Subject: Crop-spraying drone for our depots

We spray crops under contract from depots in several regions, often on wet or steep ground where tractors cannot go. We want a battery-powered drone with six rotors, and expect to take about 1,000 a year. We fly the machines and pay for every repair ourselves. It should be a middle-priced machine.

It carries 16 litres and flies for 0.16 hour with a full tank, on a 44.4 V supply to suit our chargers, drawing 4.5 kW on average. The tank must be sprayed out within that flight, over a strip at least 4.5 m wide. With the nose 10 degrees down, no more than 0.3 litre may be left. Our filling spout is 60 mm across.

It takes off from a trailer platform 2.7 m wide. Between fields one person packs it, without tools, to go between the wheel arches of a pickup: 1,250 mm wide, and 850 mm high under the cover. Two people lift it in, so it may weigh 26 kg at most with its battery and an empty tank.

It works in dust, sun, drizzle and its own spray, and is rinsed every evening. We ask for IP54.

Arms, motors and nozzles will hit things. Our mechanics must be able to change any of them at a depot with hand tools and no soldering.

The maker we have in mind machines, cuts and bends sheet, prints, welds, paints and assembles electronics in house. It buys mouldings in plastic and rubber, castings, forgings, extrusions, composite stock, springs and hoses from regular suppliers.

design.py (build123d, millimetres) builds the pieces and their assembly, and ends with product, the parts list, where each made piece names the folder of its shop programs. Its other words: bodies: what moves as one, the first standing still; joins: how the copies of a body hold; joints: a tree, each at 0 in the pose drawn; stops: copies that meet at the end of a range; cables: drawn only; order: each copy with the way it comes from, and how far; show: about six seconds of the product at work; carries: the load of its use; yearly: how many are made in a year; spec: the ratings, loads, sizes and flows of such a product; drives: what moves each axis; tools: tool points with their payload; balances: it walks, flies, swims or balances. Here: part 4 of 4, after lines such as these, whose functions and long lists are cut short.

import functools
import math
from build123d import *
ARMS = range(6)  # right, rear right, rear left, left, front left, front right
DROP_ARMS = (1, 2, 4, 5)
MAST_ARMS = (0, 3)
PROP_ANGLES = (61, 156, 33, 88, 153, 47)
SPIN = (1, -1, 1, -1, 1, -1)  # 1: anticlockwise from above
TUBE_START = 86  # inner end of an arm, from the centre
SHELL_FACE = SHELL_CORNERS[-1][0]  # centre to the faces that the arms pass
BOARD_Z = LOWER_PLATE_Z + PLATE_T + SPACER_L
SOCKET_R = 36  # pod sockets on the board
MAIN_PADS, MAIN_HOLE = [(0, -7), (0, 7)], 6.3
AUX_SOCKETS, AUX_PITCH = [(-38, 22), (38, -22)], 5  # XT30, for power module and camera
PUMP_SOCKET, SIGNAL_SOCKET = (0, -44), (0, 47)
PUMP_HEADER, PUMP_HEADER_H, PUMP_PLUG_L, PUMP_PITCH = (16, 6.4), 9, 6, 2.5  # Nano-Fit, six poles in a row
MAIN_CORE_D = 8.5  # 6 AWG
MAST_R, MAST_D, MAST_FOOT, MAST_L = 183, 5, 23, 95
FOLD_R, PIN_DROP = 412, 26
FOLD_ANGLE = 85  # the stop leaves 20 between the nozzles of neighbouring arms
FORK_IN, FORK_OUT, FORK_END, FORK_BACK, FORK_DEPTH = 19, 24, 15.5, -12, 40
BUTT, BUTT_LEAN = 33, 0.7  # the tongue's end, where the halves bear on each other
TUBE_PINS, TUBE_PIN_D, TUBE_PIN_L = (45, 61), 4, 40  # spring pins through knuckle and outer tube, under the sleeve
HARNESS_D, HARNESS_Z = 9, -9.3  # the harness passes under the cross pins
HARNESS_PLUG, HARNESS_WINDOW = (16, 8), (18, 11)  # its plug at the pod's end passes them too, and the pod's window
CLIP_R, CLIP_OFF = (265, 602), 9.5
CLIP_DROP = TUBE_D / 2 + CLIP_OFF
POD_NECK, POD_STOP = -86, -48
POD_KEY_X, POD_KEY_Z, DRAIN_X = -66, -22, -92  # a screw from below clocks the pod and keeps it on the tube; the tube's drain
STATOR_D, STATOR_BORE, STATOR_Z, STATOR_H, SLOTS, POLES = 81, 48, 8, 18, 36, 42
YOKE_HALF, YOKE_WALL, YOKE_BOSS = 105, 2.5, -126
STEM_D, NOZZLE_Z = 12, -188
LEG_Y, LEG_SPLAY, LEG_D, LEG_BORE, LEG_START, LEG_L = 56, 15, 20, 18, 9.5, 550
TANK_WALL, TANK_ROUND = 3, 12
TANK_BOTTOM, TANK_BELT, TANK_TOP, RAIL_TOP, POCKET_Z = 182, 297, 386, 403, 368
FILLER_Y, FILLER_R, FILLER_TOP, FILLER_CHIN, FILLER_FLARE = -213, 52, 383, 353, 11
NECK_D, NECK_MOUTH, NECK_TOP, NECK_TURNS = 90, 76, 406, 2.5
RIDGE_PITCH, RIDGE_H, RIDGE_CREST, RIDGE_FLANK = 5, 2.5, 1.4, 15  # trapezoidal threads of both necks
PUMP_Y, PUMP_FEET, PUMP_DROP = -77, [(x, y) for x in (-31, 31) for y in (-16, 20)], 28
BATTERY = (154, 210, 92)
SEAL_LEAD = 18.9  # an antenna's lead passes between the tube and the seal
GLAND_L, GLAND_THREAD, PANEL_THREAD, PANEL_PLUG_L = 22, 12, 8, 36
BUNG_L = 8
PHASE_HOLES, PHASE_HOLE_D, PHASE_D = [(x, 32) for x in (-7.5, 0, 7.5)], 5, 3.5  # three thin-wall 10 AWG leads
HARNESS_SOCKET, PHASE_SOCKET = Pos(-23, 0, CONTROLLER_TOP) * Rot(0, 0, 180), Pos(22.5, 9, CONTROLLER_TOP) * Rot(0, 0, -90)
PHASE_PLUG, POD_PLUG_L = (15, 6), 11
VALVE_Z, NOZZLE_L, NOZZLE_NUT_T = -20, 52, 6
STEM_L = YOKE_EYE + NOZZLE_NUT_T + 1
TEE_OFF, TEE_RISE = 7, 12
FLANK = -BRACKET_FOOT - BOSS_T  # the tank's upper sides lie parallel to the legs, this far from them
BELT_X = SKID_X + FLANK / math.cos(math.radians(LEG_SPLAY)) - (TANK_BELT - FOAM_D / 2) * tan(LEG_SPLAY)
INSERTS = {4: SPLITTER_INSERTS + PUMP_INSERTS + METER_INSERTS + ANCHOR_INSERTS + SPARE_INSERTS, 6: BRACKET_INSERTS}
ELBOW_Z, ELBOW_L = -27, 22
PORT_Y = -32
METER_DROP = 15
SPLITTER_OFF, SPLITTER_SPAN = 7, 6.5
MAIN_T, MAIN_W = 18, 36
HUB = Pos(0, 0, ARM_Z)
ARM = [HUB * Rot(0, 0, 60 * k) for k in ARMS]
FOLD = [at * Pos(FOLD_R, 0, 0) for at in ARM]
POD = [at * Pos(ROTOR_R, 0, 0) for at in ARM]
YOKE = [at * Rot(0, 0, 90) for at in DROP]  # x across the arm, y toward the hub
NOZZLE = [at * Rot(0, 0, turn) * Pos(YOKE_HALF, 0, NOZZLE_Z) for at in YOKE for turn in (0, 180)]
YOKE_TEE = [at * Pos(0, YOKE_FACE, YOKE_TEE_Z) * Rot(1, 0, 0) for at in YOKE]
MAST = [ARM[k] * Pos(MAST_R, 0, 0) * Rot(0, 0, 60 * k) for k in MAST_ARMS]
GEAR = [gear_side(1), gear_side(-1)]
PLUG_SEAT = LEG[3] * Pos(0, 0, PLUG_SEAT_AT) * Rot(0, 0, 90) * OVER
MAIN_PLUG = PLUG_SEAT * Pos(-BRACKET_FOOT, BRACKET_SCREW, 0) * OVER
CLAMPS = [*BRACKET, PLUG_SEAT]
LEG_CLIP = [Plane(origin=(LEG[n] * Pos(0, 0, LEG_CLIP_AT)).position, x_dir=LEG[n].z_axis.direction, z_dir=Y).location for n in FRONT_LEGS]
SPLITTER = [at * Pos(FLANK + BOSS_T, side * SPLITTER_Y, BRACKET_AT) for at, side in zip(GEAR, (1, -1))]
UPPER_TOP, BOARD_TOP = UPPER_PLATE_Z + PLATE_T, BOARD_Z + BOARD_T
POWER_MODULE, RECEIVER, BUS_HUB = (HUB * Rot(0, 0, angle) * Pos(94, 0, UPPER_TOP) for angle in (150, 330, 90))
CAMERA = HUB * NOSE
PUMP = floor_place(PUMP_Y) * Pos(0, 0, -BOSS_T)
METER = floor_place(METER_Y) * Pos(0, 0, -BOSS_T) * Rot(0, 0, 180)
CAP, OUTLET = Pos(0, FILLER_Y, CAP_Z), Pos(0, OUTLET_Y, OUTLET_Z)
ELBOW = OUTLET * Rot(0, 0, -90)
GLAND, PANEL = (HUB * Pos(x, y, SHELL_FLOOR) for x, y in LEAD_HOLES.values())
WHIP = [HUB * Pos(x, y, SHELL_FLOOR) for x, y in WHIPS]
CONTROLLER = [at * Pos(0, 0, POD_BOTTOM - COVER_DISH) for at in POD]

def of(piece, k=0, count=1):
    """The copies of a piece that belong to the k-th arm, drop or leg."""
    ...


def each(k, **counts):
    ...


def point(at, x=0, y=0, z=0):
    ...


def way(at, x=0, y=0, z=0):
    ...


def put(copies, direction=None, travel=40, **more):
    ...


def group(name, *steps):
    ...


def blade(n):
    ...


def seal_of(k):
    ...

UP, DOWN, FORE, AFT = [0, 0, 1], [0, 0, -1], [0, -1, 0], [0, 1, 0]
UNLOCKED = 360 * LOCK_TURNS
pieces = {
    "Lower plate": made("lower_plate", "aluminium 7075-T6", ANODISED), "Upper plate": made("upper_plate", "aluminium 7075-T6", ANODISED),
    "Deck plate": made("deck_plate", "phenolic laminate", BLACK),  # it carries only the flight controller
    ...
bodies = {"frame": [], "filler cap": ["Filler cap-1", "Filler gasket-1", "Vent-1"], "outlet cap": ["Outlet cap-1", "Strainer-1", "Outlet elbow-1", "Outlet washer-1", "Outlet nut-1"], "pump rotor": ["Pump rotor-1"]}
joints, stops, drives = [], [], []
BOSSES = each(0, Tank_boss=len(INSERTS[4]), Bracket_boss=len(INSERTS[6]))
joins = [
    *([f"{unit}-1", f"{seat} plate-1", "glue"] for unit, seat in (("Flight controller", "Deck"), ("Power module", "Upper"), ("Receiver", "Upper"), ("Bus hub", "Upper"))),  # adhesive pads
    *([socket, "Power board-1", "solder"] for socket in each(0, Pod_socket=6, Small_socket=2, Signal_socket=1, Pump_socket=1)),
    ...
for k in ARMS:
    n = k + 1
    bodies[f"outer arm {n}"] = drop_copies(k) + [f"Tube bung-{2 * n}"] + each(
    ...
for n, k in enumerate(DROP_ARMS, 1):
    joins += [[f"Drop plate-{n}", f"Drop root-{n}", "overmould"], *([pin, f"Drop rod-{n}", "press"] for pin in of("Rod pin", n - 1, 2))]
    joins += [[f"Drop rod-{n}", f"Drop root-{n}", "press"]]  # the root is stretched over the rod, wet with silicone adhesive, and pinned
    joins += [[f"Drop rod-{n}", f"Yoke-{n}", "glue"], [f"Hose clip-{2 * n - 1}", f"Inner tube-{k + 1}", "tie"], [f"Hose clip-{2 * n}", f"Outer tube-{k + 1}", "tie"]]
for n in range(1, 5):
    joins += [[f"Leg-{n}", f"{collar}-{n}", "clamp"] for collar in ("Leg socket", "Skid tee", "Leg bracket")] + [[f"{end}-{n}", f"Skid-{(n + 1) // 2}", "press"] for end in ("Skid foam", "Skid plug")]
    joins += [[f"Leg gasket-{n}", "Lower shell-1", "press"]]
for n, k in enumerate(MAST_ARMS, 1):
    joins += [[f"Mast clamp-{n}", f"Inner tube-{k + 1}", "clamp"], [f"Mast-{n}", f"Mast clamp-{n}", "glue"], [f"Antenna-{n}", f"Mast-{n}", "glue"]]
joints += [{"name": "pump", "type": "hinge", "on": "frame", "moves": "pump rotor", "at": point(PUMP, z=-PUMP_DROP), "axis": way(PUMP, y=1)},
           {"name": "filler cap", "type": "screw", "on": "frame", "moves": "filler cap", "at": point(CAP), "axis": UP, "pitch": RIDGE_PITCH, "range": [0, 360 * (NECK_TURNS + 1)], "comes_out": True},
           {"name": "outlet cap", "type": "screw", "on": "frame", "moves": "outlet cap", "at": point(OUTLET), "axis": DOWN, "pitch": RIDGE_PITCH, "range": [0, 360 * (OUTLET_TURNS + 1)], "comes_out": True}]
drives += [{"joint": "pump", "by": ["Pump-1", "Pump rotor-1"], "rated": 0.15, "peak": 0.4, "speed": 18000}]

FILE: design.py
def arm_steps(k):
    """One arm, built aside: motor, pod, fold and drop."""
    n, out, back, left, right = k + 1, way(ARM[k], 1), way(ARM[k], -1), way(ARM[k], y=1), way(ARM[k], y=-1)
    bearings = [[f"Bearing outer ring-{m}", f"Bearing inner ring-{m}"] for m in (2 * k + 1, 2 * k + 2)]
    steps = [
        group(f"bell {n}", put(of("Bell cap", k)), put(of("Magnet ring", k), DOWN), put(of("Motor shaft", k), UP, 60), put(of("Bearing spring", k), DOWN)),
        group(f"motor {n}", put(of("Stator carrier", k)), put(bearings[1], UP), put(of("Stator", k), UP),
              put(f"@bell {n}", UP, 50),  # a tube through the empty lower seat backs the upper bearing's inner ring
              put(bearings[0], DOWN), put(of("Circlip", k), DOWN, 10)),  # the lower bearing is pressed by both rings at once, with carrier and shaft's head backed
        group(f"controller {n}", put(of("Pod cover", k)), put(of("Pod gasket", k), UP), put(of("Speed controller", k), UP),
              put(of("Phase plug", k), right, 8), put(of("Harness plug", k), back, 8)),  # plugged while the cover hangs on its leads beside the drum
        group(f"pod {n}", put(of("Pod housing", k)), put(of("Phase bush", k, 3), UP, 10), put(f"@motor {n}", UP), put(of("Carrier screw", k, 4), DOWN), put(f"@controller {n}", DOWN), put(of("Cover screw", k, 4), DOWN),
              put(of("Harness bush", k), back, 15)),
        group(f"sleeve {n}", put(of("Lock sleeve", k)), put(of("End ring", k), out), put(of("End ring screw", k, 3), out, 15)),
    ]
    arm = [put(of("Inner tube", k)), put(of("Tube bung", k, 2)[0], back, 15), put(of("Hinge fork", k), out, 70), put(of("Hinge pin", k, 3)[:2], right, 60), put(of("Hinge knuckle", k), out, 60), put(of("Hinge pin", k, 3)[2:], right, 60),
           put(of("Pin screw", k, 3), left), put(of("Outer tube", k), out, 50), put(of("Tube pin", k, 2), right, 50), put(f"@sleeve {n}", out, 360), put(of("Tube bung", k, 2)[1], out, 15),
           put(f"@pod {n}", out, 60), put(of("Pod locating screw", k), DOWN, 15), put(of("Pod clamp", k), UP), put(of("Pod clamp screw", k, 4), UP)]
    if k in MAST_ARMS:
        m = MAST_ARMS.index(k)
        arm += [put(of("Mast clamp", m), back, 120), put(of("Mast screw", m), FORE), put(of("Mast nut", m), AFT), put(of("Mast", m), UP), put(of("Antenna", m), UP)]
    else:
        m = DROP_ARMS.index(k)
        pins = of("Rod pin", m, 2)
        steps += [group(f"root {n}", put(of("Drop plate", m)), put(of("Drop root", m), DOWN))]  # moulded over the plate
        steps += [group(f"drop {n}", put(of("Yoke", m)), put(of("Drop rod", m), UP), put(pins[1], right, 30), *(put(each(j, Nozzle_body=1, Nozzle_cap=1, Nozzle_tip=1), DOWN) for j in (2 * m, 2 * m + 1)),
                        *(put(of("Nozzle screw", j), way(NOZZLE[j], 1), 15) for j in (2 * m, 2 * m + 1)), put(of("Nozzle nut", m, 2), UP, 12), put(of("Yoke tee", m), back), put(of("Yoke tee screw", m), way(YOKE_TEE[m], y=1)))]
        arm += [put(of("Hose clip", m, 2), in_place="tied"), put(f"@root {n}", DOWN), put(of("Drop screw", m, 2), DOWN), put(f"@drop {n}", DOWN), put(pins[0], right, 30)]
    return [*steps, group(f"arm {n}", *arm, put(seal_of(k), back, 80)), put(f"@arm {n}", UP, 80), put(of("Pod plug", k), out, 12), put(of("Root cap", k), UP), put(of("Root screw", k, 4), UP), put(of("Tube stop screw", k, 2), UP)]


def gear_steps(s):
    """One side of the landing gear, built aside and pushed up into its sockets."""
    at, legs = GEAR[s], (2 * s, 2 * s + 1)
    brackets = [4] * s + list(legs)
    steps = [put(of("Skid", s)), put(of("Skid tee", legs[0]), way(at, y=-1), 220), put(of("Skid tee", legs[1]), way(at, y=1), 220), put(of("Skid screw", s, 4), way(at, -1))]
    for leg, end in zip(legs, (-1, 1)):
        steps += [put(of("Skid plug", leg), way(at, y=end)), put(of("Skid foam", leg), way(at, y=end), 100), put(of("Leg", leg), way(at, z=1), 60), put(of("Tee pinch screw", leg), way(at, y=-1), 25), put(of("Tee nut", leg), way(at, y=1), 15)]
    for m in brackets[::-1]:
        steps += [put(of("Leg bracket", m), way(at, z=1), 270), put(of("Bracket pinch screw", m), way(CLAMPS[m], y=-1), 20)]
    steps += [put("Main socket-1", way(PLUG_SEAT, -1), 20), put("Bracket screw-5", way(PLUG_SEAT, 1), 20)] * s
    return [put(of("Leg socket", s, 2), way(at, z=-1)), put(of("Leg socket screw", s, 8), UP, 70), put(of("Leg gasket", s, 2), way(at, z=-1), 50),
            group(f"gear {s + 1}", *steps), put(f"@gear {s + 1}", way(at, z=-1), 60), put(of("Leg pinch screw", s, 2), way(at, y=-1), 20)]


def propeller_steps(k):
    washers = of("Blade washer", k, 4)
    return [put(copies, UP) for copies in (of("Blade hub", k), of("Hub screw", k, 4), of("Blade bush", k, 2), of("Blade spring", k, 2), of("Blade shim", k, 2), washers[::2], [blade(2 * k), blade(2 * k + 1)], washers[1::2],
                                           of("Top plate", k), of("Tie bar", k), of("Bolt washer", k, 2), of("Blade bolt", k, 2))]


order = [
    put("Lower plate-1"), put(of("Arm saddle", 0, 6), UP), put(of("Saddle screw", 0, 24), DOWN),
    group("shell", put("Lower shell-1"), put(["Cable gland-1", "Panel socket-1", *of("Link antenna", 0, 2)], DOWN, 15), put(["Gland nut-1", "Panel nut-1", *of("Antenna nut", 0, 2)], UP, 15),
          put(["Camera-1", *of("Head lamp", 0, 2)], FORE), put(of("Camera screw", 0, 2), way(CAMERA, y=1), 12)), put("@shell", DOWN, 80),
    group("board", put("Power board-1"), put(each(0, Pod_socket=6, Small_socket=2, Signal_socket=1, Pump_socket=1), UP)),  # the main cores are soldered on now, and go down through the gland before their contacts click into the main socket
    put(of("Post screw", 0, 6), DOWN, 50), put(of("Board spacer", 0, 6), UP, 60), put("@board", UP, 60), put(of("Deck post", 0, 6), UP), put(each(0, Small_plug=2, Signal_plug=1, Pump_plug=1), UP),
    *gear_steps(0), *gear_steps(1), *(step for k in ARMS for step in arm_steps(k)),
    put("Upper plate-1", UP, 130), put(of("Upper plate screw", 0, 24), UP), put("Deck plate-1", UP), put(of("Deck screw", 0, 6), UP),
    put(["Flight controller-1", "Power module-1", "Receiver-1", "Bus hub-1"], UP), put("Canopy-1", UP, 140), put(of("Canopy screw", 0, 6), DOWN, 70),
    group("outlet", put("Outlet cap-1"), put("Outlet washer-1", DOWN), put("Outlet elbow-1", DOWN), put("Outlet nut-1", UP), put("Strainer-1", UP)),
    group("tank", put("Tank-1"), put("Filler neck-1", UP, 10), put("Outlet neck-1", DOWN, 10), *(put([copy, copy.replace("boss", "insert")], way(at, z=1), 20) for copy, at in zip(BOSSES, INSERTS[4] + INSERTS[6])),
          put("@outlet", DOWN, 32, lead=RIDGE_PITCH, at=point(OUTLET)),
          put(["Pump-1", "Pump rotor-1", *of("Pump port nut", 0, 2)], way(PUMP, z=-1)), put(of("Tank screw", 0, 6)[2:], way(PUMP, z=-1)), put("Flow meter-1", way(METER, z=-1)), put(of("Tank screw", 3, 2), way(METER, z=-1)),
          *(put(of(piece, s), way(GEAR[s], 1)) for s in (0, 1) for piece in ("Hose splitter", "Tank screw")), put(of("Strap anchor", 0, 2), UP), put(of("Anchor screw", 0, 4), UP)),
    put("@tank", FORE, 320), *(put(of("Bracket screw", s, 2), way(GEAR[s], 1)) for s in (0, 1)), put("Panel plug-1", DOWN, 12), put(of("Leg hose clip", 0, 2), in_place="tied"),
    group("cap", put("Filler cap-1"), put("Filler gasket-1", DOWN), put("Vent-1", UP)), put("@cap", UP, 20, lead=RIDGE_PITCH, at=point(CAP)),
    *(step for k in ARMS for step in propeller_steps(k)),
    group("pack", put("Battery-1"), put("Battery pad-1", DOWN)), put("@pack", path=[[0, 0, 25], [0, 330, 0]]), put("Battery strap-1", in_place="tied"), put("Main plug-1", way(MAIN_PLUG, z=1), 20),
]


def cable(d, finish, *stations):
    """Stations are (body, place, point, heading)."""
    return {"d": d, "finish": finish, "through": [[body, point(at, *p), way(at, *Vector(heading).normalized())] for body, at, p, heading in stations]}


def fixed(at, *points):
    return [("frame", at, p, heading) for p, heading in points]


def slack(start):
    """A harness snakes in its tube, and straightens as the arm folds."""
    return [((start + 60 * n, 10 * (-1) ** n, -2), (1, 0, 0)) for n in range(4)]


FLOOR, HOSE, LEAD = Pos(0, 0, 0), "#d4d6d8 plastic", "black rubber"

# Rails
#   44.4 V: the 12-cell pack (22 Ah, 440 A), by its lead, the main plug (the isolator; 210 A, 420 A for 10 s) and two 6 AWG silicone cores to the power board.
#     The board's three small outlets have fuses that break 10 kA: 3 A for power module and camera, 4 A for the pump.
#   5 V, 5 A: the power module, fed from the board, for flight controller, receiver, bus hub and antennas. It does not reach the power board or the spray gear.
#   5 V, 50 mA: a current-limited regulator on the power board, behind the pump's fuse, for the flow meter alone.
# Loads
#   Six motors, 34 A rated and 67 A peak: each on the 80 A controller in its pod by three thin-wall 10 AWG phase leads, which lie in a loop and end in a plug.
#     A sleeved harness (two thin-wall 10 AWG cores and the throttle pair) joins the controller to an XT90 socket of the board. It is threaded from the hub,
#     small plug first, and its split bungs and grommet go on afterwards. No brakes or encoders.
#   Pump, 1.4 A rated and 3.7 A peak on 20 AWG cores, with its own driver, and the flow meter: two leads to the 5 A panel plug under the nose, and from its socket to the 6.5 A header on the board.
#   Camera and head lamps, 0.2 A: an XT30 socket; video goes to the receiver.
#   Throttle, pump and flow signals: the 10-pole header to the flight controller; the last two through 10k resistors and Zener clamps.
#   Satellite antennas: the bus hub. Link antennas: a coaxial lead each to the receiver.
#   There is no stop button: the pilot disarms by radio, and the controllers stop when their signal fails.
cables = [
    cable(14, LEAD, *fixed(FLOOR, ((-BATTERY[0] / 2 + 2, 25, 445), (-1, 0, 0)), ((-125, 12, 450), (-1, -0.5, 0))), *fixed(MAIN_PLUG, ((-MAIN_T / 2, 0, 58), (0, 0, -1)))),
    *(cable(MAIN_CORE_D, LEAD, *fixed(MAIN_PLUG, ((-MAIN_T / 2, y, -14), (0, 0, -1)), ((-42, 8 + y, -48), (-1, 0.3, 0)), ((-74, 20 + y, -14), (0, 0.2, 1)), ((-66, 32 + y, 56), (0.2, 0.1, 1))),
            *fixed(FLOOR, ((-115, 34 + y, 478), (1, -0.1, 0.4)), ((-42, 10 + y, 496), (1, -0.3, 0.15))), *fixed(GLAND, ((0, y, -GLAND_L - 1), (0, 0, 1)), ((0, y, PANEL_THREAD), (0, 0, 1))),
            *fixed(HUB, ((*pad, BOARD_Z), (0, 0, 1)))) for y, pad in zip((-4.35, 4.35), MAIN_PADS)),
    cable(4.5, LEAD, *fixed(PANEL, ((0, 0, PANEL_THREAD), (0, 0, 1)), ((1, 0, 38), (0.05, 0, 1))), *fixed(HUB, ((8, -65, 18), (0, 1, 0)), ((*PUMP_SOCKET, BOARD_TOP + PUMP_HEADER_H + PUMP_PLUG_L), (0, 0, -1)))),
    cable(4, LEAD, *fixed(HUB, ((*SIGNAL_SOCKET, BOARD_TOP + 12), (0, 0, 1)), ((0, 45, 18), (0, 0, 1)), ((0, 29, 34), (0, -1, 0)), ((0, 23, 34), (0, -1, 0)))),
    cable(3, "red rubber", *fixed(HUB, ((*AUX_SOCKETS[0], BOARD_TOP + 16), (0, 0, 1)), ((-46, 9, 21), (-0.2, -0.3, 1)), ((-55, 10, 35), (-1, 0.7, 0.4))), *fixed(POWER_MODULE, ((-18, 6, 6), (1, 0, 0)))),
    cable(3, LEAD, *fixed(POWER_MODULE, ((-18, -6, 6), (-1, 0, 0))), *fixed(HUB, ((-52, 22, 33), (0.3, -1, 0)), ((-33, 6, 33), (1, 0, 0)))),
    cable(3, LEAD, *fixed(RECEIVER, ((-18, 6, 5.5), (-1, 0, 0))), *fixed(HUB, ((33, -6, 33), (-1, 0, 0)))),
    cable(3, LEAD, *fixed(BUS_HUB, ((-15, 0, 4.5), (-1, 0, 0))), *fixed(HUB, ((6, 23, 33), (0, -1, 0)))),
    cable(2.5, LEAD, *fixed(CAMERA, ((-34.4, 0, 0), (0, 1, 0)), ((-34.4, 6, 0), (0, 1, 0))), *fixed(HUB, ((-14, -120, -6), (0.2, 1, 0.2)), ((-10, -65, 6), (0, 1, 0.2)), ((0, -28, 13), (1, 0.5, 0)), ((26, -22, 14), (1, 0, 0)), ((*AUX_SOCKETS[1], BOARD_TOP + 16), (0, 0, -1)))),
    cable(2, LEAD, *fixed(CAMERA, ((-31.6, 0, 0), (0, 1, 0)), ((-31.6, 6, 0), (0, 1, 0))), *fixed(HUB, ((-10, -125, -8), (0.6, 1, 0.1)), ((11, -80, 0), (0.1, 1, 0.2)), ((11, -45, 22), (0, 0.1, 1)), ((25, -42, 33), (1, 0, 0)), ((50, -39, 31), (1, 0, 0))),
          *fixed(RECEIVER, ((-18, -6, 5.5), (1, 0, 0)))),
    *(cable(1.8, LEAD, *fixed(at, ((0, 0, PANEL_THREAD), (0, 0, 1))), *fixed(HUB, ((side * 20, 138, -16), (-side * 0.5, -1, 0.3)), ((side * 3, 100, -4), (0, -1, 0.1)), ((14 + side * 2, 62, 2), (0.5, -1, 0)), ((44 + side * 2, 14, 7), (0.2, -1, 0.2)),
                                                                                   ((47 + side * 2, -4, 22), (0, -0.5, 1)), ((50 + side * 2, -21, 33), (0.5, -1, 0))), *fixed(RECEIVER, ((-18, side * 2, 5.5), (1, 0, 0)))) for at, side in zip(WHIP, (-1, 1))),
]
for d, y, last in ((4.5, -2, [*fixed(FLOOR, ((70, -28, 186), (-1, -0.1, -0.55))), *fixed(PUMP, ((24, 48, -PUMP_DROP), (-1, 0, 0)))]),  # pump; flow meter
                   (3.5, 2.5, [*fixed(FLOOR, ((82, 50, 195), (-0.6, 1, -0.2))), *fixed(METER, ((-14, 0, -22), (1, 0, 0)))])):
    cables += [cable(d, LEAD, *fixed(PANEL, ((0, y, -PANEL_PLUG_L), (0, 0, -1))),
                     *fixed(FLOOR, ((40, y - 78, 494), (1, 0.4, -0.1)), ((135, y - 22, 455), (0.45, 0.2, -1))), *fixed(GEAR[0], ((FLANK + 6, y - 15, 330), (0, 0, -1))),
                     *fixed(FLOOR, ((BELT_X + 3, y - 15, TANK_BELT - 8), (-0.3, 0, -1)), ((122, 2 * y - 12, 215), (-1, 0, -0.9))), *last)]
for at, side in zip(MAST, (1, -1)):
    cables += [cable(2.5, LEAD, *fixed(at, ((side * 3, -29, MAST_FOOT + MAST_L - 3), (0, -0.6, -1)), ((side * 4, -20, 60), (0, 0.2, -1)), ((-side * 6, -23, 14), (-side * 0.5, 0, -1))),
                     *fixed(HUB, ((side * (SHELL_FACE + 12), -SEAL_LEAD, 0), (-side, 0, 0)), ((side * (SHELL_FACE - 5), -SEAL_LEAD, 0), (-side, 0, 0)), ((side * 133.6, -27, 0), (-side * 0.25, -1, 0)), ((side * 112, -40, 4), (-side, 0, 0)),
                            ((side * 72, -31, 9), (-side, 0.6, 0)), ((side * 24, 15, 12), (-side * 0.6, 1, 0)), ((side * 10, 44, 20), (0, 0.5, 1)), ((side * 8, 56, 29), (0, 1, 0)), ((side * 6, 80, 28.5), (0, 1, 0))))]
for k in ARMS:
    outer, along = f"outer arm {k + 1}", (1, 0, 0)
    cables += [
        cable(HARNESS_D, LEAD, *fixed(ARM[k], ((SOCKET_R + 21, 0, BOARD_TOP + 5.5), along), ((TUBE_START, 0, HARNESS_Z), along), ((TUBE_START + BUNG_L, 0, HARNESS_Z), along), *slack(TUBE_START + 45), ((FOLD_R - 60, 0, HARNESS_Z), along), ((FOLD_R + FORK_BACK - 1, 0, HARNESS_Z), along)),
              (outer, FOLD[k], (BUTT, 0, HARNESS_Z), along), (outer, FOLD[k], (TUBE_PINS[1] + 4, 0, HARNESS_Z), along), *((outer, FOLD[k], *station) for station in slack(TUBE_PINS[1] + 51)),
              (outer, POD[k], (POD_KEY_X + 2, 0, HARNESS_Z), along), (outer, POD[k], (POD_STOP + 8, 0, HARNESS_Z), along), (outer, CONTROLLER[k] * HARNESS_SOCKET, (POD_PLUG_L, 0, HARNESS_PLUG[1] / 2), (-1, 0, 0))),
    ]
    for (x, y), turn in zip(PHASE_HOLES, (19.5, 15.5, 11.5)):  # each lead's radius in the loop
        cables += [cable(PHASE_D, LEAD, *((outer, POD[k], *station) for station in (
            ((x, y, STATOR_Z - 2), (0, 0, -1)), ((x, y, 1), (0, 0, -1)), ((x - 1.5, y - 12, -10.5), (-0.25, -1, 0)), ((7 - turn, -2, -10.5), (0, -1, 0)), ((7, -2 - turn, -10.5), (1, 0, 0)), ((7 + turn, -2, -10.5), (0, 1, 0)))))]

# Hoses: outlet, pump, flow meter, a splitter on each flank, then one along each diagonal arm to its two nozzles. The first is pulled
# out of its elbow before the outlet cap is unscrewed. They carry liquid, not current, and are drawn as cables
cables += [
    cable(10, HOSE, *fixed(ELBOW, ((0, -ELBOW_L, ELBOW_Z), (0, -1, 0))), *fixed(FLOOR, ((-60, -28, 146), (0, -1, 0.3))), *fixed(PUMP, ((-58, PORT_Y + 20, -PUMP_DROP), (0, -1, 0)))),
    cable(8, HOSE, *fixed(PUMP, ((58, PORT_Y + 20, -PUMP_DROP), (0, 1, 0))), *fixed(FLOOR, ((56, -15, 154), (-0.1, 1, 0)), ((26, 52, 162), (-0.8, 1, 0.15))), *fixed(METER, ((0, 30, -METER_DROP), (0, -1, 0)))),
]
for side, at in zip((1, -1), SPLITTER):
    cables += [cable(8, HOSE, *fixed(METER, ((-side * 22, -30, -METER_DROP), (-side, 0, 0))), *fixed(FLOOR, ((side * 70, 100, 180), (0, -1, 0)), ((side * 80, -45, 178), (side * 0.5, -1, 0.05)), ((side * 143, -98, 216), (side, -0.1, 0.8))),
                     *fixed(at, ((SPLITTER_OFF, 0, -44), (0, 0, 1))))]
for n, k in enumerate(DROP_ARMS):
    outer, along = f"outer arm {k + 1}", (1, 0, 0)
    side, end = (1 if k in (1, 5) else -1), (1 if k in (1, 2) else -1)
    by = side * end  # the side of the arm that the hose passes the fold on
    if end < 0:
        rise = [*fixed(LEG_CLIP[side < 0], ((0, 0, -LEG_D / 2 - CLIP_OFF), along)), *fixed(FLOOR, ((side * 116, -112, 540), (-side * 0.25, -1, 0.7)))]
    else:
        rise = fixed(FLOOR, ((side * 146, -88, 398), (-side * 0.35, 0.2, 1)), ((side * 108, -30, 500), (-side * 0.2, 1, 0.4)), ((side * 88, 70, 520), (0, 1, 0.2)))
    cables += [cable(6, HOSE, *fixed(SPLITTER[side < 0], ((SPLITTER_OFF, by * SPLITTER_SPAN, -8), (0, 0, 1))), *rise,
                     *fixed(ARM[k], ((CLIP_R[0] - 45, 0, -CLIP_DROP - 4), (1, 0, 0.15)), ((CLIP_R[0], 0, -CLIP_DROP), along), ((FOLD_R - 35, by * 27, -24), (1, by * 0.15, 0))),
                     (outer, FOLD[k], (75, by * 27, -24), (1, -by * 0.1, 0)), (outer, ARM[k], (CLIP_R[1], 0, -CLIP_DROP), along), (outer, POD[k], (-105, 0, -52), (1, 0, -0.55)), (outer, YOKE_TEE[n], (0, TEE_OFF, TEE_RISE + 20), (0, 0, -1)))]
    for s in (-1, 1):
        cables += [cable(6, HOSE, (outer, YOKE_TEE[n], (s * 19, TEE_OFF, TEE_RISE), (s, 0, 0)), (outer, YOKE[n], (s * 80, 7, -142), (s, -0.3, -0.05)), (outer, YOKE[n], (s * YOKE_HALF, 0, NOZZLE_Z + STEM_L), (0, 0, -1)))]


def all_arms(joint, value):
    return {f"{joint} {k + 1}": value(k) for k in ARMS}


product = {
    "name": "Six-rotor crop spraying drone, 16 litres",
    "yearly": 1000,
    "pieces": pieces, "bodies": bodies, "joins": joins, "joints": joints, "stops": stops, "drives": drives, "cables": cables, "order": order,
    "balances": True,
    "tools": [{"on": "Tank-1", "at": [0, 0, TANK_BELT], "payload_kg": 16}],
    "carries": [{"on": ["Tank-1"], "newtons": 160}],
    "show": [
        {"move": {**all_arms("rotor", lambda k: SPIN[k] * 1440), "pump": 1440}, "seconds": 2.6, "steady": True},
        {"move": {**all_arms("rotor", lambda k: SPIN[k] * 1440 + (180 + 60 * k - PROP_ANGLES[k]) % 180 - 90), **all_arms("lock", lambda k: UNLOCKED)}, "seconds": 0.7},
        {"move": {f"blade {k + 1}{letter}": turn * SPIN[k] * (1 if (PROP_ANGLES[k] - 60 * k) % 360 < 180 else -1) for k in ARMS for letter, turn in (("a", 90), ("b", -90))}, "seconds": 0.7},
        {"move": all_arms("fold", lambda k: FOLD_ANGLE), "seconds": 1.1},
        {"move": all_arms("fold", lambda k: 0), "seconds": 1},
    ],
    "spec": {"grams": 20400, "volts": 44.4, "watts": 4500, "ip": 54, "run_hours": 0.16,
             "loads": [{"on": "Pod housing-1", "newtons": 128, "way": UP, "at": point(POD[0])},  # a rotor's full thrust
                       {"on": "Tank-1", "newtons": 490, "way": DOWN, "at": [0, 0, TANK_BOTTOM + TANK_WALL]}],  # liquid, pack and tank at full thrust
             "flows": [{"of": "water", "bar": 0.02, "in": [0, FILLER_Y, NECK_TOP - 10], "out": point(ELBOW, 0, 2 - ELBOW_L, ELBOW_Z), "bore": 6},
                       {"of": "water", "bar": 3, "in": point(NOZZLE[0], z=15), "out": point(NOZZLE[0], z=-NOZZLE_L - 7), "bore": 2.5}]},
}
